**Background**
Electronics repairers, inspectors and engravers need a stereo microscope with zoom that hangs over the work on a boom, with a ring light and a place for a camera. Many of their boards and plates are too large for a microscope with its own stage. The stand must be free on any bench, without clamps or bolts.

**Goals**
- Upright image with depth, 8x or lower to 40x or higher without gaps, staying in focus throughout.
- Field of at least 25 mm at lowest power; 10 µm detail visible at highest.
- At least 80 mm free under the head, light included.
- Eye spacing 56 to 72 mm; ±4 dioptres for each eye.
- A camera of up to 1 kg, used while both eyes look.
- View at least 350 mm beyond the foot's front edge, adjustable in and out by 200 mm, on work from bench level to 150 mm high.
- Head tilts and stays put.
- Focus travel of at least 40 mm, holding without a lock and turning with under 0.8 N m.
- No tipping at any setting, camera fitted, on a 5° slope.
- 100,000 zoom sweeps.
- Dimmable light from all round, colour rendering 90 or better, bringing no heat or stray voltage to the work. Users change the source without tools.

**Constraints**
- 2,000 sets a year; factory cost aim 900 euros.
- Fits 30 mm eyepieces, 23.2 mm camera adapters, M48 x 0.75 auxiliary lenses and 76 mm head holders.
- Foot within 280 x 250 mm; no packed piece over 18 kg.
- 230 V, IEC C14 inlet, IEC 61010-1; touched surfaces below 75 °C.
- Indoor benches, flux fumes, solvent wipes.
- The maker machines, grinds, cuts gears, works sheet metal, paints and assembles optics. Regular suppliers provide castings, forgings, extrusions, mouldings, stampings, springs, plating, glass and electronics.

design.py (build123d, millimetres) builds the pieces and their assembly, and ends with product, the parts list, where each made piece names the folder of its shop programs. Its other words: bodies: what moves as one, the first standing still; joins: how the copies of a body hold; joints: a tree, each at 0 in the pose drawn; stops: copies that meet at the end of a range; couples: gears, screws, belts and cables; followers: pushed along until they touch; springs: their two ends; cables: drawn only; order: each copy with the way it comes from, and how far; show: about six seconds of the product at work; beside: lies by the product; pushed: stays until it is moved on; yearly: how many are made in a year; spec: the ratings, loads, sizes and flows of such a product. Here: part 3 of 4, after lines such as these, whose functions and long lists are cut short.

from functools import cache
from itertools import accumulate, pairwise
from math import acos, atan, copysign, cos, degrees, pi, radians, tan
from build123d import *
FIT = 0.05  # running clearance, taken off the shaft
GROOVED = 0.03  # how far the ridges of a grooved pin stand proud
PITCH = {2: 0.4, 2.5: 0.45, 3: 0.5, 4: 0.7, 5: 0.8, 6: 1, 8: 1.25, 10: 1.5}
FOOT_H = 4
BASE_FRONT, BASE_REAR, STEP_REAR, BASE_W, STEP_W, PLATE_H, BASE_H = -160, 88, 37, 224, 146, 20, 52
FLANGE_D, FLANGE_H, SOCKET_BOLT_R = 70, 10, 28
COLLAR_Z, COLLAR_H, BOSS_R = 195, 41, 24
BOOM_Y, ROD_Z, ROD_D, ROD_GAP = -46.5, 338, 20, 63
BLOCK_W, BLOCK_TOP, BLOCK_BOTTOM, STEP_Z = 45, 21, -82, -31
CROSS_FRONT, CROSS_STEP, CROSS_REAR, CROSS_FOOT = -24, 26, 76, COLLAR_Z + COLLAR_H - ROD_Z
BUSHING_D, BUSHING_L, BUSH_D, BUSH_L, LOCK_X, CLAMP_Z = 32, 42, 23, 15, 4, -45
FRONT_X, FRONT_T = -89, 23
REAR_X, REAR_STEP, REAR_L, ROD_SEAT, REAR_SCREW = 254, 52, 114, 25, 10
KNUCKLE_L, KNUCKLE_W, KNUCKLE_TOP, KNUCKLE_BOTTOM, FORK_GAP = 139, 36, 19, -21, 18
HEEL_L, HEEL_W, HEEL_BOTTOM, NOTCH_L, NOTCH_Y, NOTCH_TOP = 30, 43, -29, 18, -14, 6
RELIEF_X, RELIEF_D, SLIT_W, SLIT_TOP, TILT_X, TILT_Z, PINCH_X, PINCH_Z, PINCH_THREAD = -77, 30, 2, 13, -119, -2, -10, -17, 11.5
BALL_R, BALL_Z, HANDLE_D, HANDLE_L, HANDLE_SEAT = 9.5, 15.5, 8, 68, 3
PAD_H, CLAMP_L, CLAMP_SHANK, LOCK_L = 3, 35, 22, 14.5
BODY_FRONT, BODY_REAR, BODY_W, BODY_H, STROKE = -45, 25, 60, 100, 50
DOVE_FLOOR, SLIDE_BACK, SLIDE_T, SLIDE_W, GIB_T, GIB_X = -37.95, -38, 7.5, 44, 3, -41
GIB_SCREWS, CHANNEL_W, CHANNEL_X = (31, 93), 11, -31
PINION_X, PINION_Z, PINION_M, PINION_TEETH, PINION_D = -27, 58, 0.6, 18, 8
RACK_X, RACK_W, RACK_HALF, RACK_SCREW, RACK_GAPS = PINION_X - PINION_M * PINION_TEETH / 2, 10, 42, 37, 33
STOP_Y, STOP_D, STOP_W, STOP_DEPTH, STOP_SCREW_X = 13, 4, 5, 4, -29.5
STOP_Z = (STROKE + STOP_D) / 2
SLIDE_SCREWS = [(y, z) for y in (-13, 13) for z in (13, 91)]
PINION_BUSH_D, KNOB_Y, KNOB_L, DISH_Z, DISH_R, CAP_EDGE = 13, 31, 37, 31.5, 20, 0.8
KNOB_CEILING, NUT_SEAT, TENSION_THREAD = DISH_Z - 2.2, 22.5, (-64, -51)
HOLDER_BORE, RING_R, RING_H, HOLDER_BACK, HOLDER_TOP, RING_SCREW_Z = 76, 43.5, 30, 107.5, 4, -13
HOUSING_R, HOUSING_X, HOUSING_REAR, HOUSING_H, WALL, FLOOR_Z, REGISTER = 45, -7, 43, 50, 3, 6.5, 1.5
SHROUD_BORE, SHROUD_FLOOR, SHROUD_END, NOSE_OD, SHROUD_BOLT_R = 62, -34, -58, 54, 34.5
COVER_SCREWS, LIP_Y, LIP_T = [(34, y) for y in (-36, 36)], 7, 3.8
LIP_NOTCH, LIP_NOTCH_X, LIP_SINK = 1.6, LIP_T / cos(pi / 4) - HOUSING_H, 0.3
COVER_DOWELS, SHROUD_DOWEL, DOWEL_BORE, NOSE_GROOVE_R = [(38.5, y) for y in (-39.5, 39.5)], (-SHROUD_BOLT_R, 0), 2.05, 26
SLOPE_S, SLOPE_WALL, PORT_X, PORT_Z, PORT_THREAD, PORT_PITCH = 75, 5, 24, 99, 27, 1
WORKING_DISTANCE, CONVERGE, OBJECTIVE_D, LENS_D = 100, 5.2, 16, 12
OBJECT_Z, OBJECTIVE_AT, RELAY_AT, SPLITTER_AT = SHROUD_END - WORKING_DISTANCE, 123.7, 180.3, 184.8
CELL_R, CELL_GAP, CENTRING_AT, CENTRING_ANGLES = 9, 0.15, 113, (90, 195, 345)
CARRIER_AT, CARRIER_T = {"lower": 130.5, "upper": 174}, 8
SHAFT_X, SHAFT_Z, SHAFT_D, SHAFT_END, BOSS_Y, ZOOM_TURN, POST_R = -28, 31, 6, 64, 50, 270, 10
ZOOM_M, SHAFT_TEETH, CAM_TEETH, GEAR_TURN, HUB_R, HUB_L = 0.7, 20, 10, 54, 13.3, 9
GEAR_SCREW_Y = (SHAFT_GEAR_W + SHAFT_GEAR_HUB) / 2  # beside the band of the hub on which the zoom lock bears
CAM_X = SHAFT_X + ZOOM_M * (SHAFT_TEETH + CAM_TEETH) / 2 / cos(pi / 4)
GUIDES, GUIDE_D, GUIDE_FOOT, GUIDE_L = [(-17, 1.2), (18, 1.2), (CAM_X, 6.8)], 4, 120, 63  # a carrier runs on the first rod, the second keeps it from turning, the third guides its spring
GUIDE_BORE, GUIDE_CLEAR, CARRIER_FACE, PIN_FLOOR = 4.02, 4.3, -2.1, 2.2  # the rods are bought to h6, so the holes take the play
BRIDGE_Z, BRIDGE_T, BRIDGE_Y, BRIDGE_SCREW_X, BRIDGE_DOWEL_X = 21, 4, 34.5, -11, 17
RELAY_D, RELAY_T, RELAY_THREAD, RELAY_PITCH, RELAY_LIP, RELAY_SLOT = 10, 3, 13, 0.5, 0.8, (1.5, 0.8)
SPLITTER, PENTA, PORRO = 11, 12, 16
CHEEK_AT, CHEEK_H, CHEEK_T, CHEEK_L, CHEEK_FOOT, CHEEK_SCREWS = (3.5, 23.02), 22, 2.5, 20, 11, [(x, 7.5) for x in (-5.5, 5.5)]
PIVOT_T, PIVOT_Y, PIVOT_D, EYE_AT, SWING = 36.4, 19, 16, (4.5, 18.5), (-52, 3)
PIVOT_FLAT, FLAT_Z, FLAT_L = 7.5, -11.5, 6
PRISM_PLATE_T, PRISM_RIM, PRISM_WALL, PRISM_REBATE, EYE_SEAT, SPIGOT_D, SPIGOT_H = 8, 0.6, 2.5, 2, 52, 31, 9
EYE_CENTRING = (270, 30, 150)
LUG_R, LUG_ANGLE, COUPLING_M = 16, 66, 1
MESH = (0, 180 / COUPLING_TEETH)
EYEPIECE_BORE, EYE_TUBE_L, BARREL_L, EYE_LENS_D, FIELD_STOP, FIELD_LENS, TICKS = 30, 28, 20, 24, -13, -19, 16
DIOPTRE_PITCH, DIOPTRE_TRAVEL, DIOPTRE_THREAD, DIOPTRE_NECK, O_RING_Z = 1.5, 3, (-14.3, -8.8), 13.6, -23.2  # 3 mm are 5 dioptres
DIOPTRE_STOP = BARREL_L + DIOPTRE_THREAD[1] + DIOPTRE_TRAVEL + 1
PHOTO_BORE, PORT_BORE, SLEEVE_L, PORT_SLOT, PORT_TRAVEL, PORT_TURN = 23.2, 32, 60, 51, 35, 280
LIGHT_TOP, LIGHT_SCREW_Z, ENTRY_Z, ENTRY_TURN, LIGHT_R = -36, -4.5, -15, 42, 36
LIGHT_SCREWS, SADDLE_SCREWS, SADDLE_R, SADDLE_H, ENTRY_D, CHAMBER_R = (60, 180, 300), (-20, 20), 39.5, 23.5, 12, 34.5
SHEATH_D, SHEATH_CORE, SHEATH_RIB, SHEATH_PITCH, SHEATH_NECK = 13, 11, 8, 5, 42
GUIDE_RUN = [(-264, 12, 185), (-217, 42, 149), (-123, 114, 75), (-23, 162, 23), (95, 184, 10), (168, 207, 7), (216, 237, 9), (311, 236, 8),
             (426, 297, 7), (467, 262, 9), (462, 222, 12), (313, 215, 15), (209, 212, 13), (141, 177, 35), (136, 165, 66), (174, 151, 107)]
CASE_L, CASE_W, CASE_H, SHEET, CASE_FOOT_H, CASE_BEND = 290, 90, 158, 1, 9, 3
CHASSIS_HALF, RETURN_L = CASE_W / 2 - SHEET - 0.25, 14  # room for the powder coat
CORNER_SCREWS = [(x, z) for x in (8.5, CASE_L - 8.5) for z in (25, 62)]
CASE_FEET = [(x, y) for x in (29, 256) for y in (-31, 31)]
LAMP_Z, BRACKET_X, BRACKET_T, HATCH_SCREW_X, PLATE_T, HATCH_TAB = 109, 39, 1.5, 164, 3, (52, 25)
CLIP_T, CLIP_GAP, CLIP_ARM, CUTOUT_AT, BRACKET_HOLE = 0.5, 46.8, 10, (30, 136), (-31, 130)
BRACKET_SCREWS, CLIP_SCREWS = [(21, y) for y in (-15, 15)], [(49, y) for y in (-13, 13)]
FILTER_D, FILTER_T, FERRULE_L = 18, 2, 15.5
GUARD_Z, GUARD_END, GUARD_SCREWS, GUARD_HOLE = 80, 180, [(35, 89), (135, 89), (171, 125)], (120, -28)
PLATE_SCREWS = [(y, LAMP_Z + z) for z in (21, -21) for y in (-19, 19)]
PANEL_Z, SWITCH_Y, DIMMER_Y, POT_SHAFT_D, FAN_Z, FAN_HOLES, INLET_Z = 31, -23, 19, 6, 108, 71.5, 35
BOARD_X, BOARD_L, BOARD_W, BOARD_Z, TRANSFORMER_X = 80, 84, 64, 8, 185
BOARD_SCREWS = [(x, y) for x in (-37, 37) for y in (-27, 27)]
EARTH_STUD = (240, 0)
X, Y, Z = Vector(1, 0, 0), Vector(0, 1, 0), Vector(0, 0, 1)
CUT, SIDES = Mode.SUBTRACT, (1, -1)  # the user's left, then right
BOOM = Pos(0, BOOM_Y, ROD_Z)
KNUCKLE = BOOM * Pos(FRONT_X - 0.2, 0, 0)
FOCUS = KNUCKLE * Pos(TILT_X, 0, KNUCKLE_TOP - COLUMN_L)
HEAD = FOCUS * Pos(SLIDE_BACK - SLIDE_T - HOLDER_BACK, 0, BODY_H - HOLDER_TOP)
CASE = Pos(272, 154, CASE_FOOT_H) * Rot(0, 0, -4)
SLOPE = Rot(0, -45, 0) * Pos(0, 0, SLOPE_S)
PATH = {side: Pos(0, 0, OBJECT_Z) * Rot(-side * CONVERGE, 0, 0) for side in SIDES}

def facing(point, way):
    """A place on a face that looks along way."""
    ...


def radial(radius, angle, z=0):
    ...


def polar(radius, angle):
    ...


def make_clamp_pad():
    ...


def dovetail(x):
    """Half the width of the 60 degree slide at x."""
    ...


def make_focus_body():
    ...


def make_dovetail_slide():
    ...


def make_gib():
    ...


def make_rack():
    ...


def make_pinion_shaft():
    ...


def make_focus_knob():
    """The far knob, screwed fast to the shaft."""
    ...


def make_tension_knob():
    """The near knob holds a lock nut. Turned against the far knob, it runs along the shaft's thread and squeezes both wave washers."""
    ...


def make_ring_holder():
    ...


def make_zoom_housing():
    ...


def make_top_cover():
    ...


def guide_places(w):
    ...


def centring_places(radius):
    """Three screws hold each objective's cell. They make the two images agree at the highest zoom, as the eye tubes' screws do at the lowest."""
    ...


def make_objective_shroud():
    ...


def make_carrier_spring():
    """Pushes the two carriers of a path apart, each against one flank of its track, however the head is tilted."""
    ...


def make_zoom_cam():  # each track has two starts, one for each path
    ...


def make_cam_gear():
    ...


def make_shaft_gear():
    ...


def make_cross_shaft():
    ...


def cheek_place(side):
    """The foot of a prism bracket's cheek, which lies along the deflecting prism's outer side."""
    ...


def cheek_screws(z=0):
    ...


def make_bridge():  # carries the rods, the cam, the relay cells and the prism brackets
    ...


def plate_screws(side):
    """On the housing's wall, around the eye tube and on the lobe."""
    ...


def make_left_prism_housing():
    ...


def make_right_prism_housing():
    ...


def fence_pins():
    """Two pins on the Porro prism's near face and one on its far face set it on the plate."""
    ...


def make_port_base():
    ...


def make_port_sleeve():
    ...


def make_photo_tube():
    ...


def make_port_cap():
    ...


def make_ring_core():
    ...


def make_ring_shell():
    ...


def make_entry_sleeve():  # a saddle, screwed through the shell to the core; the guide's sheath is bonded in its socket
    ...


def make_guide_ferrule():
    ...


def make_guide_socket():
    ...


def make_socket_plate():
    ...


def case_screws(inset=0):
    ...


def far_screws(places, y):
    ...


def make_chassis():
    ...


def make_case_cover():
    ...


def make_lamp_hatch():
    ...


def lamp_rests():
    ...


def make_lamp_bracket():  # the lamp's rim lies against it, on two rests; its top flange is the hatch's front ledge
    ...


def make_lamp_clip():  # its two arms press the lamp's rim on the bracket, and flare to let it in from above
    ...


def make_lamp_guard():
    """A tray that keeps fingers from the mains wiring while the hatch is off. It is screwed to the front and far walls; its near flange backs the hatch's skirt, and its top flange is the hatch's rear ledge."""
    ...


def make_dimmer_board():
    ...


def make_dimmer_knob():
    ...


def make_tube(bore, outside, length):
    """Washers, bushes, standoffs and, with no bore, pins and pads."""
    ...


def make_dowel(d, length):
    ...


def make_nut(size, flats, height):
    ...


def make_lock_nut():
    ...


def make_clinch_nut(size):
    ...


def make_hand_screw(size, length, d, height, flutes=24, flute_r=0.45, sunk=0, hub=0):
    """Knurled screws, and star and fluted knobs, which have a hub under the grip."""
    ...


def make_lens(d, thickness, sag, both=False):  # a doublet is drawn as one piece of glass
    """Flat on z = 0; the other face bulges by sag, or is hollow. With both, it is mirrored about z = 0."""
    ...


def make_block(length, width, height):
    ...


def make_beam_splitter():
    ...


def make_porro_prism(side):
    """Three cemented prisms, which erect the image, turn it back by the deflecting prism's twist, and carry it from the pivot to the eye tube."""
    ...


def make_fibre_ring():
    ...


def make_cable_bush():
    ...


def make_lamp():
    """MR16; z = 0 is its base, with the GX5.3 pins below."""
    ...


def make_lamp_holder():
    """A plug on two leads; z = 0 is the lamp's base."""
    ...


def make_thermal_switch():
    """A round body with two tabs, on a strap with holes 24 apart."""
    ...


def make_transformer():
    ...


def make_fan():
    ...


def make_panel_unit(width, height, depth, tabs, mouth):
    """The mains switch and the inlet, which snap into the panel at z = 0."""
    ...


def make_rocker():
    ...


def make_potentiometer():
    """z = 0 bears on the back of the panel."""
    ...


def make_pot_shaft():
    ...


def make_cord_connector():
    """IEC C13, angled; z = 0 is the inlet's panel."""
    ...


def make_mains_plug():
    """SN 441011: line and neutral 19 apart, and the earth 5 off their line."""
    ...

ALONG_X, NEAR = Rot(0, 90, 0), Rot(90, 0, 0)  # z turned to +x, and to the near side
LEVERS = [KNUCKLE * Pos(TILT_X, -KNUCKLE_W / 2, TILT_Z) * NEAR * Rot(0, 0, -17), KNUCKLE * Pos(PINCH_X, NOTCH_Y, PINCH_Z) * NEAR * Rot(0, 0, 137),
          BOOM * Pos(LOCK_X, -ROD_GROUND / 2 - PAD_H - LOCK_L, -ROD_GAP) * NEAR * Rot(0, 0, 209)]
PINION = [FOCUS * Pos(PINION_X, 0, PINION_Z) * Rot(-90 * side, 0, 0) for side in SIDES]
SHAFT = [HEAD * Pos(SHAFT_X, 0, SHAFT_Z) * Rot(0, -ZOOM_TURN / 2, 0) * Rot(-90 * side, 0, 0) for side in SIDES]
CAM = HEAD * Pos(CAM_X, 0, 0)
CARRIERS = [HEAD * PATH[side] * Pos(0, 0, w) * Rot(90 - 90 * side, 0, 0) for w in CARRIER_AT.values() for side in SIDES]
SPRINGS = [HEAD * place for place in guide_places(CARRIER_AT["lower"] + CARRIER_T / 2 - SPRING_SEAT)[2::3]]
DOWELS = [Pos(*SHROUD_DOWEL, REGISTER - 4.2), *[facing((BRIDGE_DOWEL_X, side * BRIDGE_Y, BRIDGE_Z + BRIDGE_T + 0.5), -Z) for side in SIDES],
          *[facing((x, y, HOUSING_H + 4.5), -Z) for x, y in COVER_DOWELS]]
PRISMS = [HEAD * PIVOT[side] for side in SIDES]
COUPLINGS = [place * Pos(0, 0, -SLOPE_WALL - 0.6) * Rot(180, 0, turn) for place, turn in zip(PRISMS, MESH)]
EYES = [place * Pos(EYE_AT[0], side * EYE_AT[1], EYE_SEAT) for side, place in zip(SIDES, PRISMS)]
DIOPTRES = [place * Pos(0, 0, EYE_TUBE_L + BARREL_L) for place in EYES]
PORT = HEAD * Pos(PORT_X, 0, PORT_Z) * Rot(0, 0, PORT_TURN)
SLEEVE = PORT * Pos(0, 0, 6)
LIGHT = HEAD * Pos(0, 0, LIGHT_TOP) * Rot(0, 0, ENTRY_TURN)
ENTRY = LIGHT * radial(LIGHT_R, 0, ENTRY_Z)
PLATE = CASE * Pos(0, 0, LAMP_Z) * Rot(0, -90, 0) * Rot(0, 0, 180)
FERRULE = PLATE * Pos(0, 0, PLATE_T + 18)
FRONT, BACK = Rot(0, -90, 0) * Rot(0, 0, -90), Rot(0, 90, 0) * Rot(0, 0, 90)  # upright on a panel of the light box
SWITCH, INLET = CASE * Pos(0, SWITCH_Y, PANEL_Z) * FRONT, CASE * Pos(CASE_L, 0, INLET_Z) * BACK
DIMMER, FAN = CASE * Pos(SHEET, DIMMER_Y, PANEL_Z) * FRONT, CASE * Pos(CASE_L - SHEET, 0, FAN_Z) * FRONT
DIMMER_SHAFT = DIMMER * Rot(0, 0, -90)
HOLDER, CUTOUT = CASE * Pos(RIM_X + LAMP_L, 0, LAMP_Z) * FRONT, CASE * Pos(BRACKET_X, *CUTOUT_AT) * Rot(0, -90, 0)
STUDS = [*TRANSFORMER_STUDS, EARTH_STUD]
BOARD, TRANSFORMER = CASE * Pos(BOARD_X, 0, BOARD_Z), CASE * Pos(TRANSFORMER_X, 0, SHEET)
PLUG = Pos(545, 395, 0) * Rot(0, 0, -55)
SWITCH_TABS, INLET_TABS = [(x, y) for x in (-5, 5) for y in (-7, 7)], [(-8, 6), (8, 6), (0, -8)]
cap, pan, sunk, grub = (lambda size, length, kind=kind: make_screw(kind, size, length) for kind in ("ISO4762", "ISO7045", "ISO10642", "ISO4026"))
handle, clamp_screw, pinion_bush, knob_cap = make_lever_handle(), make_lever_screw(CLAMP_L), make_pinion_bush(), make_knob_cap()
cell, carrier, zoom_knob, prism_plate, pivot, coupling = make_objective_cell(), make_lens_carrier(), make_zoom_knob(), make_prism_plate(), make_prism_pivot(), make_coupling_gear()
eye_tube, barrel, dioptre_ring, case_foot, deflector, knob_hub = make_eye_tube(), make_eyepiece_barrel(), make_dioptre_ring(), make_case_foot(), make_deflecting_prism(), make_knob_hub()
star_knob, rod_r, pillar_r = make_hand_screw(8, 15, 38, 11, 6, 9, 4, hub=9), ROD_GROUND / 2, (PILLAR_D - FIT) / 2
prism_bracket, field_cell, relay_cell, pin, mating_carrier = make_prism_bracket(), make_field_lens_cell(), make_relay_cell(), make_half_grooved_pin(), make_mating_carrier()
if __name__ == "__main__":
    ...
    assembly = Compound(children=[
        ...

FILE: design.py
        *[place * radial(0, 0, BALL_Z) * handle for place in LEVERS],  # Lever handle
        BOOM * Pos(LOCK_X, -rod_r, -ROD_GAP) * NEAR * make_clamp_pad(),  # Clamp pad-1

        FOCUS * Pos(0, 0, -2) * make_tube(6.4, 40, 2),  # Column washer-1
        FOCUS * facing((0, 0, -2), -Z) * cap(6, 12),  # Column screw-1
        FOCUS * make_focus_body(),  # Focus body-1
        FOCUS * radial(pillar_r + 15, 0, PINION_Z - 4) * make_hand_screw(8, 15, 48, 14, 18, 5, 1.2, hub=10),  # Fluted knob-1
        FOCUS * make_dovetail_slide(),  # Dovetail slide-1
        FOCUS * make_gib(),  # Gib-1
        *[FOCUS * Pos(GIB_X, -dovetail(GIB_X) - GIB_T + 1.2 - 6, z) * NEAR * grub(4, 6) for z in GIB_SCREWS],  # Gib screw
        FOCUS * Pos(0, 0, PINION_Z) * make_rack(),  # Rack-1
        *[FOCUS * Pos(RACK_X + PINION_M - 0.1, 0, PINION_Z + end * RACK_SCREW) * ALONG_X * sunk(3, 12) for end in SIDES],  # Rack screw
        *[FOCUS * Pos(SLIDE_BACK - 0.1, y, z) * ALONG_X * sunk(5, 14) for y, z in SLIDE_SCREWS],  # Slide screw
        FOCUS * Pos(DOVE_FLOOR + STOP_DEPTH - 10.4, STOP_Y, STOP_Z) * ALONG_X * make_dowel(STOP_D + GROOVED, 10),  # Stop pin-1
        FOCUS * Pos(STOP_SCREW_X, STOP_Y, -1.2) * make_tube(5.3, 15, 1.2),  # Stop washer-1
        FOCUS * facing((STOP_SCREW_X, STOP_Y, -1.2), -Z) * cap(5, 10),  # Stop screw-1
        PINION[0] * make_pinion_shaft(),  # Pinion shaft-1
        *[place * Pos(0, 0, BODY_W / 2) * pinion_bush for place in PINION],  # Pinion bush
        *[place * Pos(0, 0, BODY_W / 2 + 1.5) * make_tube(8.4, 16, 1.6) for place in PINION],  # Thrust washer
        *[place * Pos(0, 0, BODY_W / 2 + 3) * make_tube(8.4, 16, 0.8) for place in PINION],  # Focus wave washer
        PINION[0] * Pos(0, 0, KNOB_Y) * make_focus_knob(),  # Focus knob-1
        PINION[0] * Pos(0, 0, KNOB_Y + DISH_Z) * pan(4, 10),  # Knob screw-1
        PINION[1] * Pos(0, 0, KNOB_Y) * make_tension_knob(),  # Tension knob-1
        PINION[1] * Pos(0, 0, KNOB_Y + NUT_SEAT) * make_lock_nut(),  # Tension nut-1
        *[place * Pos(0, 0, KNOB_Y + DISH_Z) * knob_cap for place in PINION],  # Knob cap
        HEAD * make_ring_holder(),  # Ring holder-1
        HEAD * radial((HOLDER_BORE - FIT) / 2 + 10, 270, RING_SCREW_Z) * make_hand_screw(5, 10, 12.5, 9),  # Head thumbscrew-1
        HEAD * radial(HOLDER_BORE / 2 + 4.2, 180, RING_SCREW_Z) * grub(4, 4),  # Spare head screw-1
        HEAD * make_zoom_housing(),  # Zoom housing-1
        HEAD * make_objective_shroud(),  # Objective shroud-1
        *[HEAD * Pos(0, 0, FLOOR_Z) * place * cap(3, 10) for place in PolarLocations(SHROUD_BOLT_R, 3)],  # Frame screw
        *[HEAD * PATH[side] * Pos(0, 0, OBJECTIVE_AT) * cell for side in SIDES],  # Objective cell
        *[HEAD * PATH[side] * facing((0, 0, OBJECTIVE_AT), -Z) * make_lens(OBJECTIVE_D, 3, 1.7) for side in SIDES],  # Objective
        *[HEAD * place * grub(2.5, 3) for place in centring_places(CELL_R - CELL_GAP + 3)],  # Centring screw
        *[HEAD * place * pin for place in DOWELS],  # Dowel pin
        *[HEAD * place * make_dowel(GUIDE_D, GUIDE_L) for place in guide_places(GUIDE_FOOT)],  # Guide rod
        *[place * carrier for place in CARRIERS[::3]],  # Lens carrier
        *[place * mating_carrier for place in CARRIERS[1:3]],  # Mating carrier
        *[place * Pos(CAM_X, PIN_FLOOR, 0) * NEAR * pin for place in CARRIERS],  # Drive pin

        *[place * make_carrier_spring() for place in SPRINGS],  # Carrier spring
        *[place * make_lens(LENS_D, 2, -1, both=True) for place in CARRIERS[:2]],  # Variator lens
        *[place * make_lens(LENS_D, 1.8, 0.85, both=True) for place in CARRIERS[2:]],  # Compensator lens
        CAM * make_zoom_cam(),  # Zoom cam-1
        CAM * Pos(0, 0, BRIDGE_Z - 0.7) * make_tube(4.3, 8, 0.8),  # Cam wave washer-1
        CAM * Pos(0, 0, SHAFT_Z) * make_cam_gear(),  # Cam gear-1
        CAM * radial(4.6, 0, SHAFT_Z + 7.5) * grub(2, 3),  # Cam gear screw-1
        HEAD * make_bridge(),  # Bridge-1
        *[HEAD * Pos(BRIDGE_SCREW_X, side * BRIDGE_Y, BRIDGE_Z + BRIDGE_T) * cap(3, 10) for side in SIDES],  # Frame screw
        *[HEAD * PATH[side] * Pos(0, 0, RELAY_AT) * relay_cell for side in SIDES],  # Relay cell
        *[HEAD * PATH[side] * Pos(0, 0, RELAY_AT) * make_lens(RELAY_D, RELAY_T, -0.6) for side in SIDES],  # Relay lens
        SHAFT[0] * make_cross_shaft(),  # Cross shaft-1
        SHAFT[0] * Rot(0, 0, GEAR_TURN) * make_shaft_gear(),  # Shaft gear-1
        SHAFT[0] * radial(6.5, GEAR_TURN, GEAR_SCREW_Y) * grub(3, 4),  # Set screw M3-1
        *[place * Pos(0, 0, BOSS_Y - 0.1) * make_tube(6.4, 12, 0.8) for place in SHAFT],  # Zoom wave washer
        *[place * Pos(0, 0, BOSS_Y + 0.6) * zoom_knob for place in SHAFT],  # Zoom knob
        *[place * Pos(0, 0, BOSS_Y + 0.6) * knob_hub for place in SHAFT],  # Knob hub
        *[place * Pos(-POST_R, 0, BOSS_Y - 2.4) * make_dowel(3 + GROOVED, 10) for place in SHAFT],  # Zoom stop pin
        *[place * radial(14.5, 0, BOSS_Y + 5.6) * grub(3, 12) for place in SHAFT],  # Zoom knob screw
        HEAD * facing((SHAFT_X - 21.3, LIP_Y, SHAFT_Z), -X) * grub(3, 14),  # Zoom lock screw-1
        HEAD * PATH[1] * Pos(0, 0, SPLITTER_AT) * make_beam_splitter(),  # Beam splitter-1
        HEAD * PATH[-1] * Pos(0, 0, SPLITTER_AT) * Rot(0, 0, -CONVERGE) * make_block(PENTA, PENTA, SPLITTER),  # Compensating block-1
        *[HEAD * cheek_place(side) * prism_bracket for side in SIDES],  # Prism bracket
        *[HEAD * place * cap(3, 6) for place in cheek_screws(CHEEK_T)],  # Bracket screw
        *[HEAD * PATH[side] * Pos(0, 0, SPLITTER_AT + SPLITTER) * Rot(0, 0, side * CONVERGE) * deflector for side in SIDES],  # Deflecting prism
        HEAD * make_top_cover(),  # Top cover-1
        *[HEAD * facing((x, y, HOUSING_H - 5), -Z) * cap(4, 12) for x, y in COVER_SCREWS],  # Cover screw
        *[HEAD * SLOPE * Pos(LIP_T, side * LIP_Y, -LIP_SINK) * sunk(2, 12) for side in SIDES],  # Lip screw
        *[place * Pos(polar(LUG_R, side * LUG_ANGLE)) * Pos(0, 0, -4.5) * make_dowel(3 + GROOVED, 8) for side, place in zip(SIDES, PRISMS)],  # Swing pin
        PRISMS[0] * make_left_prism_housing(),  # Left prism housing-1
        PRISMS[1] * make_right_prism_housing(),  # Right prism housing-1
        *[place * prism_plate for place in (PRISMS[0], PRISMS[1] * Pos(0, 0, PRISM_PLATE_T) * Rot(180, 0, 0))],  # Prism plate
        *[place * at * Pos(0, 0, -0.3) * sunk(2, 6) for side, place in zip(SIDES, PRISMS) for at in plate_screws(side)],  # Plate screw
        *[place * Rot(0, 0, -turn) * pivot for place, turn in zip(PRISMS, MESH)],  # Prism pivot
        *[place * Pos(at.X, side * at.Y, PRISM_PLATE_T - 4.5) * pin for side, place in zip(SIDES, PRISMS) for at in fence_pins()],  # Fence pin
        PRISMS[0] * Pos(0, 0, PRISM_PLATE_T + 1) * make_porro_prism(1),  # Left Porro prism-1
        PRISMS[1] * Pos(0, 0, PRISM_PLATE_T + 1) * make_porro_prism(-1),  # Right Porro prism-1
        *[place * Pos(0, 0, -SLOPE_WALL - 0.7) * make_tube(17, 30, 0.8) for place in PRISMS],  # Clutch wave washer
        *[place * coupling for place in COUPLINGS],  # Coupling gear
        *[place * radial(PIVOT_FLAT + 4, 180, 5.5) * grub(3, 4) for place in COUPLINGS],  # Set screw M3
        *[place * eye_tube for place in EYES],  # Eye tube
        *[place * radial(SPIGOT_D / 2 + 3, angle, 5) * grub(2.5, 3) for place in EYES for angle in EYE_CENTRING],  # Eye tube screw
        *[place * radial((EYEPIECE_BORE - FIT) / 2 + 8, 180, EYE_TUBE_L - 3) * make_hand_screw(2.5, 8, 6, 5.5, 12, 0.3, 0.2) for place in EYES],  # Eyepiece screw
        *[place * Pos(0, 0, EYE_TUBE_L) * barrel for place in EYES],  # Eyepiece barrel
        *[place * dioptre_ring for place in DIOPTRES],  # Dioptre ring
        *[place * field_cell for place in DIOPTRES],  # Field lens cell
        *[place * Pos(0, 0, O_RING_Z) * Torus(13.5, 0.5) for place in DIOPTRES],  # Dioptre O-ring
        *[place * radial(DIOPTRE_NECK + 6.4, 90, EYE_TUBE_L + DIOPTRE_STOP) * grub(2, 6) for place in EYES],  # Dioptre stop screw
        *[place * facing((0, 0, 12), -Z) * make_lens(EYE_LENS_D, 3.5, 1.6) for place in DIOPTRES],  # Eye lens
        *[place * Pos(0, 0, FIELD_LENS) * make_lens(EYE_LENS_D, 5, 4) for place in DIOPTRES],  # Field lens
        PORT * make_port_base(),  # Port base-1
        SLEEVE * make_port_sleeve(),  # Port sleeve-1
        SLEEVE * radial((PORT_BORE - FIT) / 2 + 6, 25, 4) * grub(4, 6),  # Set screw M4
        SLEEVE * Pos(0, 0, PORT_SLOT) * make_photo_tube(),
        SLEEVE * radial(21.39, 0, PORT_SLOT) * make_hand_screw(4, 10, 9.5, 9),  # Port screw-1
        SLEEVE * Pos(0, 0, PORT_SLOT + 30) * make_port_cap(),  # Port cap-1
        LIGHT * make_ring_core(),  # Ring core-1
        LIGHT * make_ring_shell(),  # Ring shell-1
        LIGHT * make_fibre_ring(),  # Fibre ring-1
        LIGHT * make_entry_sleeve(),  # Entry sleeve-1
        *[LIGHT * radial(SADDLE_R - 0.1, angle, LIGHT_SCREW_Z) * sunk(3, 12) for angle in SADDLE_SCREWS],  # Saddle screw
        *[LIGHT * radial(NOSE_GROOVE_R + 16, angle, LIGHT_SCREW_Z) * make_hand_screw(3, 16, 8, 5, 18, 0.35, 0.2) for angle in LIGHT_SCREWS],  # Ring thumbscrew
        FERRULE * make_guide_ferrule(),  # Guide ferrule-1
        FERRULE * Pos(0, 0, -FERRULE_L) * make_tube(0, 5.94, FERRULE_L + 3),  # Fibre end-1
        PLATE * Pos(0, 0, PLATE_T) * make_guide_socket(),  # Guide socket-1
        *[PLATE * radial(7.45 + 16, angle, PLATE_T + 10) * make_hand_screw(4, 16, 11, 10) for angle in (0, 120, 240)],  # Socket thumbscrew
        PLATE * make_socket_plate(),  # Socket plate-1
        *[PLATE * Rot(180, 0, 0) * place * Pos(0, 0, -0.1) * sunk(3, 8) for place in PolarLocations(13, 3, start_angle=60)],  # Guide socket screw
        *[CASE * Pos(-PLATE_T, y, z) * FRONT * cap(3, 8) for y, z in PLATE_SCREWS],  # Panel screw
        CASE * make_chassis(),  # Chassis-1
        CASE * make_case_cover(),  # Case cover-1
        CASE * make_lamp_hatch(),  # Lamp hatch-1
        CASE * Pos(HATCH_SCREW_X, 0, CASE_H) * make_hand_screw(4, 6, 10, 8),  # Hatch thumbscrew-1
        CASE * make_lamp_guard(),  # Lamp guard-1
        CASE * make_lamp_bracket(),  # Lamp bracket-1
        CASE * make_lamp_clip(),  # Lamp clip-1
        *[CASE * Pos(BRACKET_X, y, z) * BACK * make_tube(3, 4.2, 8) for y, z in lamp_rests()],  # Lamp rest
        *[CASE * place * make_cable_bush() for place in (Pos(*GUARD_HOLE, GUARD_Z), Pos(BRACKET_X, *BRACKET_HOLE) * FRONT)],  # Cable bush
        *[CASE * Pos(SHEET, y, z) * BACK * make_clinch_nut(3) for y, z in PLATE_SCREWS[:2]],  # Clinch nut M3
        *[CASE * place * Rot(180, 0, 0) * make_clinch_nut(3) for place in case_screws(CASE_W / 2 - CHASSIS_HALF + SHEET) + far_screws(CORNER_SCREWS, CHASSIS_HALF - 2 * SHEET - 0.15)],  # Clinch nut M3
        *[CASE * Pos(2 * SHEET, y, z) * BACK * make_clinch_nut(3) for y, z in PLATE_SCREWS[2:]],  # Clinch nut M3
        *[CASE * place * Rot(180, 0, 0) * make_clinch_nut(3) for place in far_screws(GUARD_SCREWS, CHASSIS_HALF - 2 * SHEET)],  # Clinch nut M3
        *[CASE * facing((x, y, GUARD_Z - SHEET), -Z) * make_clinch_nut(3) for x, y in BRACKET_SCREWS + CLIP_SCREWS],  # Clinch nut M3
        *[CUTOUT * facing((side * 12, 0, -BRACKET_T), -Z) * make_clinch_nut(3) for side in SIDES],  # Clinch nut M3
        *[CASE * Pos(x, y, SHEET) * make_clinch_nut(4) for x, y in CASE_FEET],  # Clinch nut M4
        CASE * facing((HATCH_SCREW_X, 0, CASE_H - 2 * SHEET), -Z) * make_clinch_nut(4),  # Clinch nut M4
        *[CASE * place * make_tube(3.2, 6, 0.4) for place in case_screws() + far_screws(GUARD_SCREWS, CHASSIS_HALF)],  # Earthing washer
        *[CASE * place * pan(3, 6) for place in case_screws(-0.4) + far_screws(GUARD_SCREWS, CHASSIS_HALF + 0.4) + far_screws(CORNER_SCREWS, CHASSIS_HALF)],  # Case screw
        *[BOARD * Pos(x, y, 1.6) * pan(3, 6) for x, y in BOARD_SCREWS],  # Case screw
        *[CASE * Pos(x, y, GUARD_Z + t) * pan(3, 6) for t, places in ((BRACKET_T, BRACKET_SCREWS), (CLIP_T, CLIP_SCREWS)) for x, y in places],  # Case screw
        *[CUTOUT * Pos(side * 12, 0, 2) * pan(3, 6) for side in SIDES],  # Case screw
        *[CASE * Pos(x, y, 0) * case_foot for x, y in CASE_FEET],  # Case foot
        *[CASE * facing((x, y, -4), -Z) * pan(4, 8) for x, y in CASE_FEET],  # Foot screw
        *[CASE * Pos(x, y, 0) * make_dowel(4, 10) for x, y in STUDS],  # Stud
        *[CASE * Pos(x, y, SHEET + 1.5) * make_nut(4, 7, 3.2) for x, y in STUDS],  # Nut
        CASE * Pos(*EARTH_STUD, SHEET) * make_tube(4.3, 9, 1.5),  # Earth tag-1
        *[BOARD * Pos(x, y, -BOARD_Z) * make_tube(3, 4.2, BOARD_Z) for x, y in BOARD_SCREWS],  # Standoff
        BOARD * make_dimmer_board(),  # Dimmer board-1
        TRANSFORMER * make_transformer(),  # Transformer-1
        HOLDER * make_lamp_holder(),  # Lamp holder-1
        HOLDER * make_lamp(),  # Lamp-1
        CUTOUT * make_thermal_switch(),  # Thermal switch-1
        PLATE * Pos(0, 0, PLATE_T) * make_tube(0, FILTER_D, FILTER_T),  # Heat filter-1
        FAN * make_fan(),  # Fan-1
        *[FAN * place * facing((0, 0, -SHEET), -Z) * pan(5, 10) for place in GridLocations(FAN_HOLES, FAN_HOLES, 2, 2)],  # Fan screw
        INLET * make_panel_unit(27, 31, 22, INLET_TABS, (24, 16, 16)),  # Mains inlet-1
        SWITCH * make_panel_unit(22, 30, 18, SWITCH_TABS, (17, 25, 10)),  # Mains switch-1
        SWITCH * make_rocker(),  # Rocker-1
        DIMMER * make_potentiometer(),  # Potentiometer-1
        DIMMER_SHAFT * make_pot_shaft(),  # Potentiometer shaft-1
        DIMMER * Pos(0, 0, SHEET) * make_nut(7, 10, 2.5),  # Potentiometer nut-1
        DIMMER_SHAFT * Pos(0, 0, 5.3) * make_dimmer_knob(),  # Dimmer knob-1
        DIMMER_SHAFT * radial(5.5, 0, 11.3) * grub(3, 4),  # Set screw M3-4
        INLET * make_cord_connector(),  # Cord connector-1
        PLUG * make_mains_plug(),  # Mains plug-1
    ])


def spot(frame, x=0, y=0, z=0):
    return list((frame * Pos(x, y, z)).position)


def way(frame, direction=Z):
    return list((frame * Pos(direction)).position - frame.position)


def copies(name, *numbers):
    """Copies 1 to n of a piece, or the first to the last."""
    first, last = numbers if len(numbers) > 1 else (1, numbers[0])
    return [f"{name}-{n}" for n in range(first, last + 1)]


def trio(name, n):
    """The three copies of the left side, 1, or of the right, 2."""
    return copies(name, 3 * n - 2, 3 * n)


def put(names, frame=None, direction=Z, travel=40):
    return {"put": [names] if isinstance(names, str) else names, **({"from": way(frame, direction), "travel": travel} if frame else {})}


def joint(name, kind, on, frame, direction=Z, **more):
    return {"name": name, "type": kind, "on": on, "moves": name, "at": spot(frame), "axis": way(frame, direction), **more}


def thread(male, d, pitch, start, end):
    return {"male": male, "d": d, "pitch": pitch, "from": start if isinstance(start, list) else [0, 0, start], "to": end if isinstance(end, list) else [0, 0, end]}


def bought_screw(name, size, length, finish="chrome", material="brass"):
    return {"bought": f"{name} M{size}x{length}", "finish": finish, "material": material, "threads": [thread(True, size, PITCH[size], 0, -length)]}


def glass(name):
    return {"bought": name, "finish": "clear", "material": "glass"}


def cable(d, finish, *points):
    """Through points of the frame; at each it runs from the one before toward the one after."""
    ways = [(Vector(after) - Vector(before)).normalized() for before, after in zip([points[0], *points[:-1]], [*points[1:], points[-1]])]
    return {"d": d, "finish": finish, "through": [["frame", list(point), list(direction)] for point, direction in zip(points, ways)]}

def light_guide():
    """The fibres' strip-wound steel sheath, and the rib that runs round it."""
    ring, box = ENTRY * Pos(0, 0, 20), FERRULE * facing((0, 0, 15), -Z)
    run = Spline(ring.position, *GUIDE_RUN, box.position, tangents=[Plane(end).z_dir for end in (ring, box)], tangent_scalars=(1, 1))
    quarters = round(4 * run.length / SHEATH_PITCH)
    shares = [k / quarters for k in range(round(4 * SHEATH_NECK / SHEATH_PITCH), quarters)]
    stations = [Plane(run @ share, ahead.cross(Z), ahead).location for share in shares for ahead in [run % share]]
    through = [*[["head", spot(ring, z=z), way(ring)] for z in (-12, 0)], *[["frame", spot(at), way(at)] for at in [*stations[:-10:20], box, box * Pos(0, 0, 10)]]]
    rib = [spot(at, *polar((SHEATH_D - SHEATH_RIB) / 2, 90 * k)) for k, at in enumerate(stations)]
    return {"d": SHEATH_CORE, "finish": "stainless steel", "through": through}, cable(SHEATH_RIB, "stainless steel", *rib)


def lead(colour, start, *route, end):
    """In the light box, from one terminal to another."""
    return cable(2, f"{colour} plastic", start, *[spot(CASE, *point) for point in route], end)


WHITE, BLACK, ANODISED = "#e6e8e6 paint", "black plastic", "black anodised"
BAR, DIE_CAST, STEEL, BRASS = "aluminium 6061-T6", "aluminium A380", "free-cutting steel 11SMnPb30", "brass C360"
MADE = {
    ("cast steel", WHITE): ["Base", "Rear block"],
    (BAR, WHITE): ["Pillar socket", "Safety collar", "Front block", "Knuckle", "Cross block", "Focus body"],
    (DIE_CAST, WHITE): ["Ring holder", "Zoom housing", "Top cover", "Left prism housing", "Right prism housing"],
    (BAR, "chrome"): ["Drop column"],
    (STEEL, "chrome"): ["Pillar", "Clamp screw", "Lock screw", "Lever handle"],
    ("steel C45", "chrome"): ["Upper rod", "Lower rod"],
    (STEEL, "blackened steel"): ["Pinion shaft", "Cross shaft", "Cam gear"],
    (BRASS, "brass"): ["Clamp pad", "Gib", "Rack", "Pinion bush", "Shaft gear", "Coupling gear"],
    (BRASS, "blackened brass"): ["Objective cell", "Relay cell", "Lens carrier", "Mating carrier", "Zoom cam", "Prism pivot"],  # against stray light
    (BAR, ANODISED): ["Dovetail slide", "Objective shroud", "Bridge", "Prism bracket", "Prism plate", "Eye tube", "Eyepiece barrel", "Dioptre ring", "Field lens cell",
                      "Port base", "Port sleeve", "Ring core", "Ring shell", "Entry sleeve", "Guide ferrule", "Guide socket", "Dimmer knob"],
    (BAR, "aluminium"): ["Photo tube", "Socket plate", "Knob hub"],
    ("ABS", BLACK): ["Focus knob", "Tension knob", "Knob cap", "Zoom knob"],
    ("rubber EPDM", "black rubber"): ["Port cap"],
    ("steel DC01", "#f0f0f0 paint"): ["Chassis", "Case cover", "Lamp hatch"],
    ("galvanised steel DX51D", "zinc steel"): ["Lamp bracket", "Lamp guard"],
    ("spring steel", "steel"): ["Carrier spring"],
    ("stainless spring steel 301", "stainless steel"): ["Lamp clip"],
    ("FR4", "green plastic"): ["Dimmer board"],
}
THREADS = {
    "Clamp screw": [thread(True, 8, 1.25, -CLAMP_L, -CLAMP_SHANK)],
    "Lock screw": [thread(True, 8, 1.25, -LOCK_L, -3)],
    "Knuckle": [thread(False, 8, 1.25, [x, y, z], [x, end, z]) for x, z, y, end in ((TILT_X, TILT_Z, FORK_GAP / 2, KNUCKLE_W / 2), (PINCH_X, PINCH_Z, HEEL_W / 2 - PINCH_THREAD, HEEL_W / 2))],
    "Cross block": [thread(False, 8, 1.25, [LOCK_X, -BLOCK_W / 2, -ROD_GAP], [LOCK_X, -BUSH_D / 2, -ROD_GAP])],
    "Pinion shaft": [thread(True, 8, 1.25, *TENSION_THREAD)],
    "Top cover": [thread(False, PORT_THREAD, PORT_PITCH, [PORT_X, 0, PORT_Z], [PORT_X, 0, PORT_Z - 5])],
    "Objective shroud": [thread(False, 48, 0.75, SHROUD_END, SHROUD_END + 6)],
    "Bridge": [thread(False, RELAY_THREAD, RELAY_PITCH, spot(PATH[side], z=RELAY_AT + 3.4), spot(PATH[side], z=RELAY_AT - 0.5)) for side in SIDES],
    "Relay cell": [thread(True, RELAY_THREAD, RELAY_PITCH, -RELAY_LIP, RELAY_T)],
    "Port base": [thread(True, PORT_THREAD, PORT_PITCH, -5.5, -2)],
    "Eyepiece barrel": [thread(False, 30, DIOPTRE_PITCH, DIOPTRE_STOP - 1.4, 2.5)],
    "Dioptre ring": [thread(True, 30, DIOPTRE_PITCH, *DIOPTRE_THREAD)],
}
STANDARD = {
    "Socket screw": "ISO4762 M5x14", "Pillar bolt": "ISO4762 M10x30", "Column screw": "ISO4762 M6x12", "Frame screw": "ISO4762 M3x10", "Cover screw": "ISO4762 M4x12",
    "Bracket screw": "ISO4762 M3x6", "Stop screw": "ISO4762 M5x10", "Saddle screw": "ISO10642 M3x12",
    "Set screw M3": "ISO4026 M3x4", "Set screw M4": "ISO4026 M4x6", "Rod screw": "ISO4026 M8x12", "Zoom knob screw": "ISO4026 M3x12", "Spare head screw": "ISO4026 M4x4",
    "Cam gear screw": "ISO4026 M2x3", "Zoom lock screw": "ISO4026 M3x14", "Eye tube screw": "ISO4026 M2.5x3", "Centring screw": "ISO4026 M2.5x3",
    "Rack screw": "ISO10642 M3x12", "Slide screw": "ISO10642 M5x14", "Lip screw": "ISO10642 M2x12", "Plate screw": "ISO10642 M2x6", "Guide socket screw": "ISO10642 M3x8",
    "Case screw": "ISO7045 M3x6", "Foot screw": "ISO7045 M4x8",
    "Clinch nut M3": "CLINCH M3", "Clinch nut M4": "CLINCH M4", "Stud": "STUD M4x10", "Standoff": "STANDOFF M3x8", "Lamp rest": "STANDOFF M3x8", "Nut": "ISO4032 M4", "Tension nut": "ISO7040 M8",
}
pieces = {name: {"folder": name.lower().replace(" ", "_"), "material": material, "finish": finish, **({"threads": THREADS[name]} if name in THREADS else {})}
          for (material, finish), names in MADE.items() for name in names}
pieces["Lamp clip"]["flexible"] = True
pieces |= {name: {"bought": size, "finish": "zinc steel"} for name, size in STANDARD.items()}
pieces |= {
    **{f"{name} pin": {"bought": f"grooved pin ISO 8740 {size}", "finish": "steel", "material": "steel"} for name, size in (("Stop", "4 x 10"), ("Zoom stop", "3 x 10"), ("Swing", "3 x 8"))},
    **{f"{name} pin": {"bought": "half-length grooved pin ISO 8745 2 x 8", "finish": "steel", "material": "steel"} for name in ("Drive", "Dowel", "Fence")},
    # Wave washers are drawn flat, and a little into what they press on
    **{f"{name} wave washer": {"bought": f"wave spring washer {size} at its working height", "finish": "blackened steel", "material": "spring steel", "flexible": True}
       for name, size in (("Focus", "8.4 x 16, 160 N"), ("Zoom", "6.4 x 12, 25 N"), ("Cam", "4.3 x 8, 5 N"), ("Clutch", "17 x 30, 80 N"))},
    "Thrust washer": {"bought": "NYLON M8"},
    "Dioptre O-ring": {"bought": "ORING 26x1", "material": "rubber NBR"},  # it runs in damping grease
    "Panel screw": {"bought": "ISO4762 M3x8", "finish": "blackened steel"},
    "Base foot": {"bought": "self-adhesive rubber pad 19 x 19 x 4", "finish": "black rubber", "material": "rubber"},
    "Case foot": {"bought": "screw-on rubber foot 22 x 9 with steel insert", "finish": "black rubber", "material": "rubber"},
    "Star knob": bought_screw("star knob 38 with brass-tipped stud", 8, 15, BLACK, "PA6"),
    "Fluted knob": bought_screw("fluted knob 48 with brass-tipped stud", 8, 15, BLACK, "PA6"),
    "Head thumbscrew": bought_screw("knurled screw", 5, 10),
    "Eyepiece screw": bought_screw("knurled screw", 2.5, 8, "blackened steel", "steel"),
    "Port screw": bought_screw("knurled screw", 4, 10, "blackened steel", "steel"),
    "Ring thumbscrew": bought_screw("knurled screw", 3, 16),
    "Socket thumbscrew": bought_screw("knurled screw", 4, 16),
    "Hatch thumbscrew": bought_screw("knurled screw", 4, 6),
    "Gib screw": bought_screw("self-locking set screw with nylon patch", 4, 6, "blackened steel", "steel"),
    "Retaining screw": bought_screw("self-locking set screw with nylon patch", 5, 8, "zinc steel", "steel"),
    "Dioptre stop screw": bought_screw("self-locking set screw with nylon patch", 2, 6, "blackened steel", "steel"),
    "Knob screw": bought_screw("self-locking pan head screw with nylon patch", 4, 10, "zinc steel", "steel"),
    "Earthing washer": {"bought": "serrated washer DIN 6798 A 3.2", "finish": "zinc steel", "material": "spring steel"},  # bites through the paint, and earths the cover and the lamp guard
    "Fan screw": {"bought": "self-tapping fan screw 5 x 10", "finish": "zinc steel", "material": "steel", "threads": [thread(True, 5, -1.6, 0, -10)]},
    "Potentiometer nut": {"bought": "thin panel nut M7 x 0.75", "finish": "zinc steel", "material": "steel", "threads": [thread(False, 7, 0.75, 0, 2.5)]},
    "Ball bushing": {"bought": "linear ball bushing LM20UU 20 x 32 x 42", "finish": "blackened steel", "material": "steel", "grams": 90},
    "Plain bush": {"bought": "PTFE-lined wrapped bush 20 x 23 x 15, burnished to 20.02 in its seat", "finish": "blackened steel", "material": "bronze"},
    "Friction washer": {"bought": "fibre friction washer 8.4 x 34 x 2", "finish": BLACK, "material": "phenolic laminate"},
    "Column washer": {"bought": "large washer 6.4 x 40 x 2", "finish": "zinc steel", "material": "steel"},
    "Stop washer": {"bought": "large washer ISO 7093 5.3 x 15 x 1.2", "finish": "zinc steel", "material": "steel"},
    "Guide rod": {"bought": "hardened and ground shaft 4 h6 x 63", "finish": "steel", "material": "steel"},  # rods, tracks and gears get a PTFE instrument grease
    "Objective": glass("achromat 16 mm, f 35"),
    "Variator lens": glass("achromat 12 mm, f -13.5"),
    "Compensator lens": glass("achromat 12 mm, f 23.3"),
    "Relay lens": glass("achromat 10 mm, f -36.8"),
    "Beam splitter": glass("beam splitter cemented to a folding prism, 11 mm"),
    "Compensating block": glass("glass block 12 x 12 x 11 mm"),
    "Deflecting prism": glass("45 degree half-penta prism 12 mm"),
    "Left Porro prism": glass("cemented Porro-Abbe prism 16 mm, skewed 2.15 degrees, left"),
    "Right Porro prism": glass("cemented Porro-Abbe prism 16 mm, skewed 2.15 degrees, right"),
    "Eye lens": {**glass("coated lens 24 mm, f 80"), "finish": "#3a2420 glass"},
    "Field lens": glass("achromat 24 mm, f 29"),
    # The bundle is bought with one end loose. That end is threaded through ferrule, sheath, sleeve and shell, fanned out, potted and polished. Only its two ends are drawn
    "Fibre ring": {**glass("glass fibre bundle 6 mm, its loose end fanned out and potted in place"), "grams": 20},
    "Fibre end": glass("glass fibre bundle 6 mm, its end fused and polished"),
    "Heat filter": glass("dichroic hot mirror on borosilicate 18 x 2"),
    "Lamp": {"bought": "halogen reflector lamp MR16 GX5.3 21 V 150 W", "finish": "chrome", "material": "glass", "grams": 30},
    "Lamp holder": {"bought": "ceramic plug-on lamp holder GX5.3 10 A with spring contacts and leads", "finish": "white ceramic", "material": "ceramic", "grams": 15},
    "Thermal switch": {"bought": "bimetal thermal cut-out 120 C 250 V 10 A", "finish": "white ceramic", "material": "ceramic", "grams": 6},
    "Transformer": {"bought": "safety transformer 230 V to 21 V 160 VA with a 130 C thermal fuse in its winding, core EI 84 x 60", "finish": "blackened steel", "material": "steel", "grams": 2800},
    "Fan": {"bought": "fan 80 x 25, 230 V 12 W", "finish": BLACK, "material": "PBT-GF30 V0", "grams": 220},
    "Mains inlet": {"bought": "snap-in mains inlet IEC C14 with fuse T1A 250 V", "finish": BLACK, "material": "PA6", "grams": 18},
    "Mains switch": {"bought": "snap-in rocker switch 2-pole 250 V 16 A", "finish": BLACK, "material": "PA6", "grams": 12},
    "Rocker": {"bought": "snap-in rocker switch 2-pole 250 V 16 A", "finish": "#0c6b52 plastic", "material": "PC", "grams": 2},
    "Potentiometer": {"bought": "potentiometer 100k linear, insulated shaft", "finish": "zinc steel", "material": "steel", "grams": 14, "threads": [thread(True, 7, 0.75, 0, 5)]},
    "Potentiometer shaft": {"bought": "potentiometer 100k linear, insulated shaft", "finish": BLACK, "material": "PA6", "grams": 1},
    "Cord connector": {"bought": "IEC C13 connector moulded on the mains cord", "finish": "#b4b4b4 plastic", "material": "PVC", "grams": 25},
    "Mains plug": {"bought": "earthed mains plug moulded on the mains cord", "finish": "#b4b4b4 plastic", "material": "PVC", "grams": 35},
    "Cable bush": {"bought": "push-in PTFE cable bush for a 10 mm hole", "finish": "white plastic", "material": "PTFE"},
    "Earth tag": {"bought": "earth ring terminal M4 with serrated washer", "finish": "brass", "material": "brass"},
}

WORLD, LR = Location(), {1: "left", 2: "right"}
PAIRS = list(zip(LR, SIDES))
CARRIER_NAMES = [f"{level} {hand} lens" for level in CARRIER_AT for hand in LR.values()]
CARRIER_COPIES = ["Lens carrier-1", *copies("Mating carrier", 2), "Lens carrier-2"]
CARRIER_LENSES = copies("Variator lens", 2) + copies("Compensator lens", 2)
HOUSINGS, PORROS = [{n: f"{hand.title()} {name}-1" for n, hand in LR.items()} for name in ("prism housing", "Porro prism")]

# Clamp levers, hand screws and lock screws stand with the body that they are screwed into; each turns in its thread to free a setting
# Eyepieces, the port cap, the ring light and the lamp hatch stand with what carries them; each comes off by hand
bodies = {
    "frame": [],
    "height": ["Safety collar-1", "Star knob-1", "Set screw M4-1"],
    "swing": ["Cross block-1", "Star knob-2", *copies("Ball bushing", 2), *copies("Set screw M4", 2, 3), *copies("Plain bush", 2), "Lock screw-1", "Lever handle-3", "Clamp pad-1"],
    "reach": ["Upper rod-1", "Lower rod-1", "Front block-1", "Rear block-1", *copies("Rod screw", 4)],
    "roll": ["Knuckle-1", "Retaining screw-1", *copies("Friction washer", 2), *copies("Clamp screw", 2), *copies("Lever handle", 2)],
    "tilt": ["Drop column-1", "Column washer-1", "Column screw-1"],
    "swivel": ["Focus body-1", "Fluted knob-1", "Stop washer-1", "Stop screw-1", "Gib-1", *copies("Gib screw", 2), *copies("Pinion bush", 2), *copies("Thrust washer", 2)],
    "focus knob": ["Pinion shaft-1", *copies("Focus wave washer", 2), "Focus knob-1", "Knob screw-1", "Knob cap-1"],
    "tension": ["Tension knob-1", "Tension nut-1", "Knob cap-2"],
    "focus": ["Dovetail slide-1", "Rack-1", *copies("Rack screw", 2), *copies("Slide screw", 4), "Stop pin-1", "Ring holder-1", "Head thumbscrew-1", "Spare head screw-1"],
    "head": ["Zoom housing-1", "Objective shroud-1", *copies("Frame screw", 5), *copies("Objective cell", 2), *copies("Objective", 2), *copies("Centring screw", 6), *copies("Dowel pin", 5),
             *copies("Guide rod", 6), "Bridge-1", *copies("Relay cell", 2), *copies("Relay lens", 2), *copies("Prism bracket", 2), *copies("Bracket screw", 4), *copies("Saddle screw", 2),
             "Zoom lock screw-1", "Beam splitter-1", "Compensating block-1", *copies("Deflecting prism", 2), "Top cover-1", *copies("Cover screw", 2), *copies("Lip screw", 2),
             *copies("Swing pin", 2), "Port base-1", "Port sleeve-1", "Set screw M4-4", "Ring core-1", "Ring shell-1", "Fibre ring-1", "Entry sleeve-1", *copies("Ring thumbscrew", 3)],
    "zoom": ["Cross shaft-1", "Shaft gear-1", "Set screw M3-1", *[f"{name}-{n}" for name in ("Zoom wave washer", "Zoom knob", "Knob hub", "Zoom stop pin", "Zoom knob screw") for n in LR]],
    "cam": ["Zoom cam-1", "Cam wave washer-1", "Cam gear-1", "Cam gear screw-1"],
    **{name: [CARRIER_COPIES[n - 1], f"Drive pin-{n}", lens] for n, (name, lens) in enumerate(zip(CARRIER_NAMES, CARRIER_LENSES), 1)},
    **{f"{hand} eye": [HOUSINGS[n], PORROS[n], *trio("Plate screw", n), *trio("Fence pin", n), *trio("Eye tube screw", n), f"Set screw M3-{n + 1}",
                       *[f"{name}-{n}" for name in ("Prism plate", "Prism pivot", "Clutch wave washer", "Coupling gear", "Eye tube", "Eyepiece screw", "Eyepiece barrel", "Dioptre stop screw")]] for n, hand in LR.items()},
    **{f"{hand} dioptre": [f"{name}-{n}" for name in ("Dioptre ring", "Eye lens", "Field lens", "Field lens cell", "Dioptre O-ring")] for n, hand in LR.items()},
    "camera focus": ["Photo tube-1", "Port screw-1", "Port cap-1"],
    "switch": ["Rocker-1"],
    "dimmer": ["Potentiometer shaft-1", "Dimmer knob-1", "Set screw M3-4"],
}

joins = [
    *[[foot, "Base-1", "glue"] for foot in copies("Base foot", 4)],
    *[[bush, "Cross block-1", "press"] for bush in copies("Plain bush", 2)],
    *[[f"Lever handle-{n}", screw, "press"] for n, screw in enumerate(("Clamp screw-1", "Clamp screw-2", "Lock screw-1"), 1)],
    ["Stop pin-1", "Dovetail slide-1", "press"], ["Tension nut-1", "Tension knob-1", "glue"], ["Knob cap-1", "Focus knob-1", "glue"], ["Knob cap-2", "Tension knob-1", "glue"],  # the caps with soft contact adhesive: a blade at the flat lifts them
    *[pair for n in LR for pair in (
        [f"Pinion bush-{n}", "Focus body-1", "press"], [f"Swing pin-{n}", "Top cover-1", "press"], [f"Prism pivot-{n}", f"Prism plate-{n}", "press"],
        [f"Knob hub-{n}", f"Zoom knob-{n}", "press"], [f"Zoom stop pin-{n}", f"Knob hub-{n}", "press"],
        [f"Objective-{n}", f"Objective cell-{n}", "glue"], [f"Relay lens-{n}", f"Relay cell-{n}", "glue"], [PORROS[n], f"Prism pivot-{n}", "glue"],
        [f"Eye lens-{n}", f"Dioptre ring-{n}", "glue"], [f"Field lens-{n}", f"Field lens cell-{n}", "glue"], [f"Field lens cell-{n}", f"Dioptre ring-{n}", "glue"],
        *[[pin, f"Prism plate-{n}", "press"] for pin in trio("Fence pin", n)], *[[rod, "Bridge-1", "glue"] for rod in trio("Guide rod", n)])],
    *[pair for n, lens in enumerate(CARRIER_LENSES, 1) for pair in ([lens, CARRIER_COPIES[n - 1], "glue"], [f"Drive pin-{n}", CARRIER_COPIES[n - 1], "press"])],
    *[[f"Dowel pin-{n}", seat, "press"] for n, seat in enumerate(["Objective shroud-1", *["Bridge-1"] * 2, *["Top cover-1"] * 2], 1)],
    *[pair for n, block in zip(LR, ("Beam splitter-1", "Compensating block-1")) for pair in (
        [block, f"Prism bracket-{n}", "glue"], [f"Deflecting prism-{n}", f"Prism bracket-{n}", "glue"], [f"Deflecting prism-{n}", block, "glue"])],
    ["Port cap-1", "Photo tube-1", "press"],
    ["Ring core-1", "Ring shell-1", "glue"], ["Fibre ring-1", "Ring core-1", "glue"],
    ["Fibre end-1", "Guide ferrule-1", "glue"],  # with ceramic cement
    *[[name, "Chassis-1", "press"] for name in (*copies("Clinch nut M3", 10), *copies("Clinch nut M4", 4), *copies("Stud", 5), *copies("Standoff", 4))],
    *[[name, "Lamp bracket-1", "press"] for name in (*copies("Clinch nut M3", 20, 21), *copies("Lamp rest", 2), "Cable bush-2")],
    *[[name, "Lamp guard-1", "press"] for name in (*copies("Clinch nut M3", 11, 19), "Clinch nut M4-5", "Cable bush-1")],
    ["Mains inlet-1", "Chassis-1", "snap"], ["Mains switch-1", "Chassis-1", "snap"],
    ["Lamp-1", "Lamp holder-1", "press"], ["Cord connector-1", "Mains inlet-1", "press"],  # both are plugged into spring contacts, and pull out by hand
]

FOCUS_RATIO = pi * PINION_M * PINION_TEETH / 360
FOCUS_TURN = STROKE / 2 / FOCUS_RATIO
DIOPTRE_TURN = 360 * DIOPTRE_TRAVEL / DIOPTRE_PITCH
REACH = (CROSS_STEP - REAR_X, CROSS_FRONT - FRONT_X - FRONT_T)
LOWEST = FOOT_H + BASE_H - FLANGE_H + 58 - COLLAR_Z

joints = [
    # Collar and boom each slide on the pillar and have their own clamp; here the boom rests on the collar and goes with it
    joint("height", "turn-slide", "frame", Pos(0, 0, COLLAR_Z), range={"slide": [LOWEST, 100], "turn": [-180, 180]}, comes_out=True, holds_by=["Star knob-1", "Pillar-1"]),
    joint("swing", "hinge", "height", Pos(0, 0, ROD_Z), holds_by=["Star knob-2", "Pillar-1"]),
    joint("reach", "slide", "swing", BOOM, X, range=REACH, holds_by=["Clamp pad-1", "Lower rod-1"]),
    joint("roll", "hinge", "reach", KNUCKLE, X, holds_by=["Knuckle-1", "Upper rod-1"]),
    joint("tilt", "hinge", "roll", KNUCKLE * Pos(TILT_X, 0, TILT_Z), Y, range=[-30, 125], holds_by=["Friction washer-1", "Drop column-1"]),
    joint("swivel", "hinge", "tilt", FOCUS, range=[-137, 137], holds_by=["Fluted knob-1", "Drop column-1"]),
    joint("focus knob", "hinge", "swivel", PINION[0], range=[-FOCUS_TURN, FOCUS_TURN], holds_by=["Focus wave washer-1", "Thrust washer-1"]),
    # The nut's nylon collar grips harder than the focus drags, so either knob focuses; half a turn sets the drag, and the rest of the range unscrews the knob
    joint("tension", "screw", "focus knob", PINION[1], pitch=1.25, range=[-20, 3100], comes_out=True, holds_by=["Tension nut-1", "Pinion shaft-1"]),
    joint("focus", "slide", "swivel", FOCUS * Pos(GIB_X, 0, PINION_Z), range=[-STROKE / 2, STROKE / 2]),
    # The head lifts out once the ring light is off, and turns only as far as the fibre guide lets it
    joint("head", "hinge", "focus", HEAD, holds_by=["Head thumbscrew-1", "Objective shroud-1"]),
    joint("zoom", "hinge", "head", SHAFT[0], range=[0, ZOOM_TURN], holds_by=["Zoom wave washer-1", "Zoom housing-1"]),
    joint("cam", "hinge", "head", CAM),
    *[joint(name, "slide", "head", HEAD * PATH[side] * Pos(GUIDES[0][0], side * GUIDES[0][1], w), range=travel) for name, (w, travel, side) in
      zip(CARRIER_NAMES, [(w, travel, side) for w, travel in zip(CARRIER_AT.values(), ([-1, 18], [-19, 1])) for side in SIDES])],
    joint("left eye", "hinge", "head", PRISMS[0], range=SWING, holds_by=["Clutch wave washer-1", "Top cover-1"]),
    joint("right eye", "hinge", "head", PRISMS[1], range=[-SWING[1], -SWING[0]], holds_by=["Clutch wave washer-2", "Top cover-1"]),
    *[joint(f"{hand} dioptre", "screw", f"{hand} eye", DIOPTRES[n - 1], pitch=DIOPTRE_PITCH, range=[-DIOPTRE_TURN, DIOPTRE_TURN], holds_by=[f"Dioptre O-ring-{n}", f"Eyepiece barrel-{n}"])
      for n, hand in LR.items()],
    joint("camera focus", "slide", "head", SLEEVE * Pos(0, 0, PORT_SLOT), range=[-PORT_TRAVEL, 0], holds_by=["Port screw-1", "Port sleeve-1"]),
    joint("switch", "hinge", "frame", SWITCH, X, range=[-20, 0], holds_by=["Rocker-1", "Mains switch-1"]),
    joint("dimmer", "hinge", "frame", DIMMER, range=[-150, 150], holds_by=["Potentiometer shaft-1", "Potentiometer-1"]),
]


def eye_steps(n, side):
    """A prism housing with its plate, pivot and prism, built aside."""
    at = PRISMS[n - 1]
    return {"group": f"{LR[n]} prism", "steps": [
        put(f"Prism plate-{n}"), put(f"Prism pivot-{n}", at), put(trio("Fence pin", n), at, travel=10), put(PORROS[n], at), put(HOUSINGS[n], at, travel=50),
        *[put(name, at * place, travel=10) for name, place in zip(trio("Plate screw", n), plate_screws(side))]]}
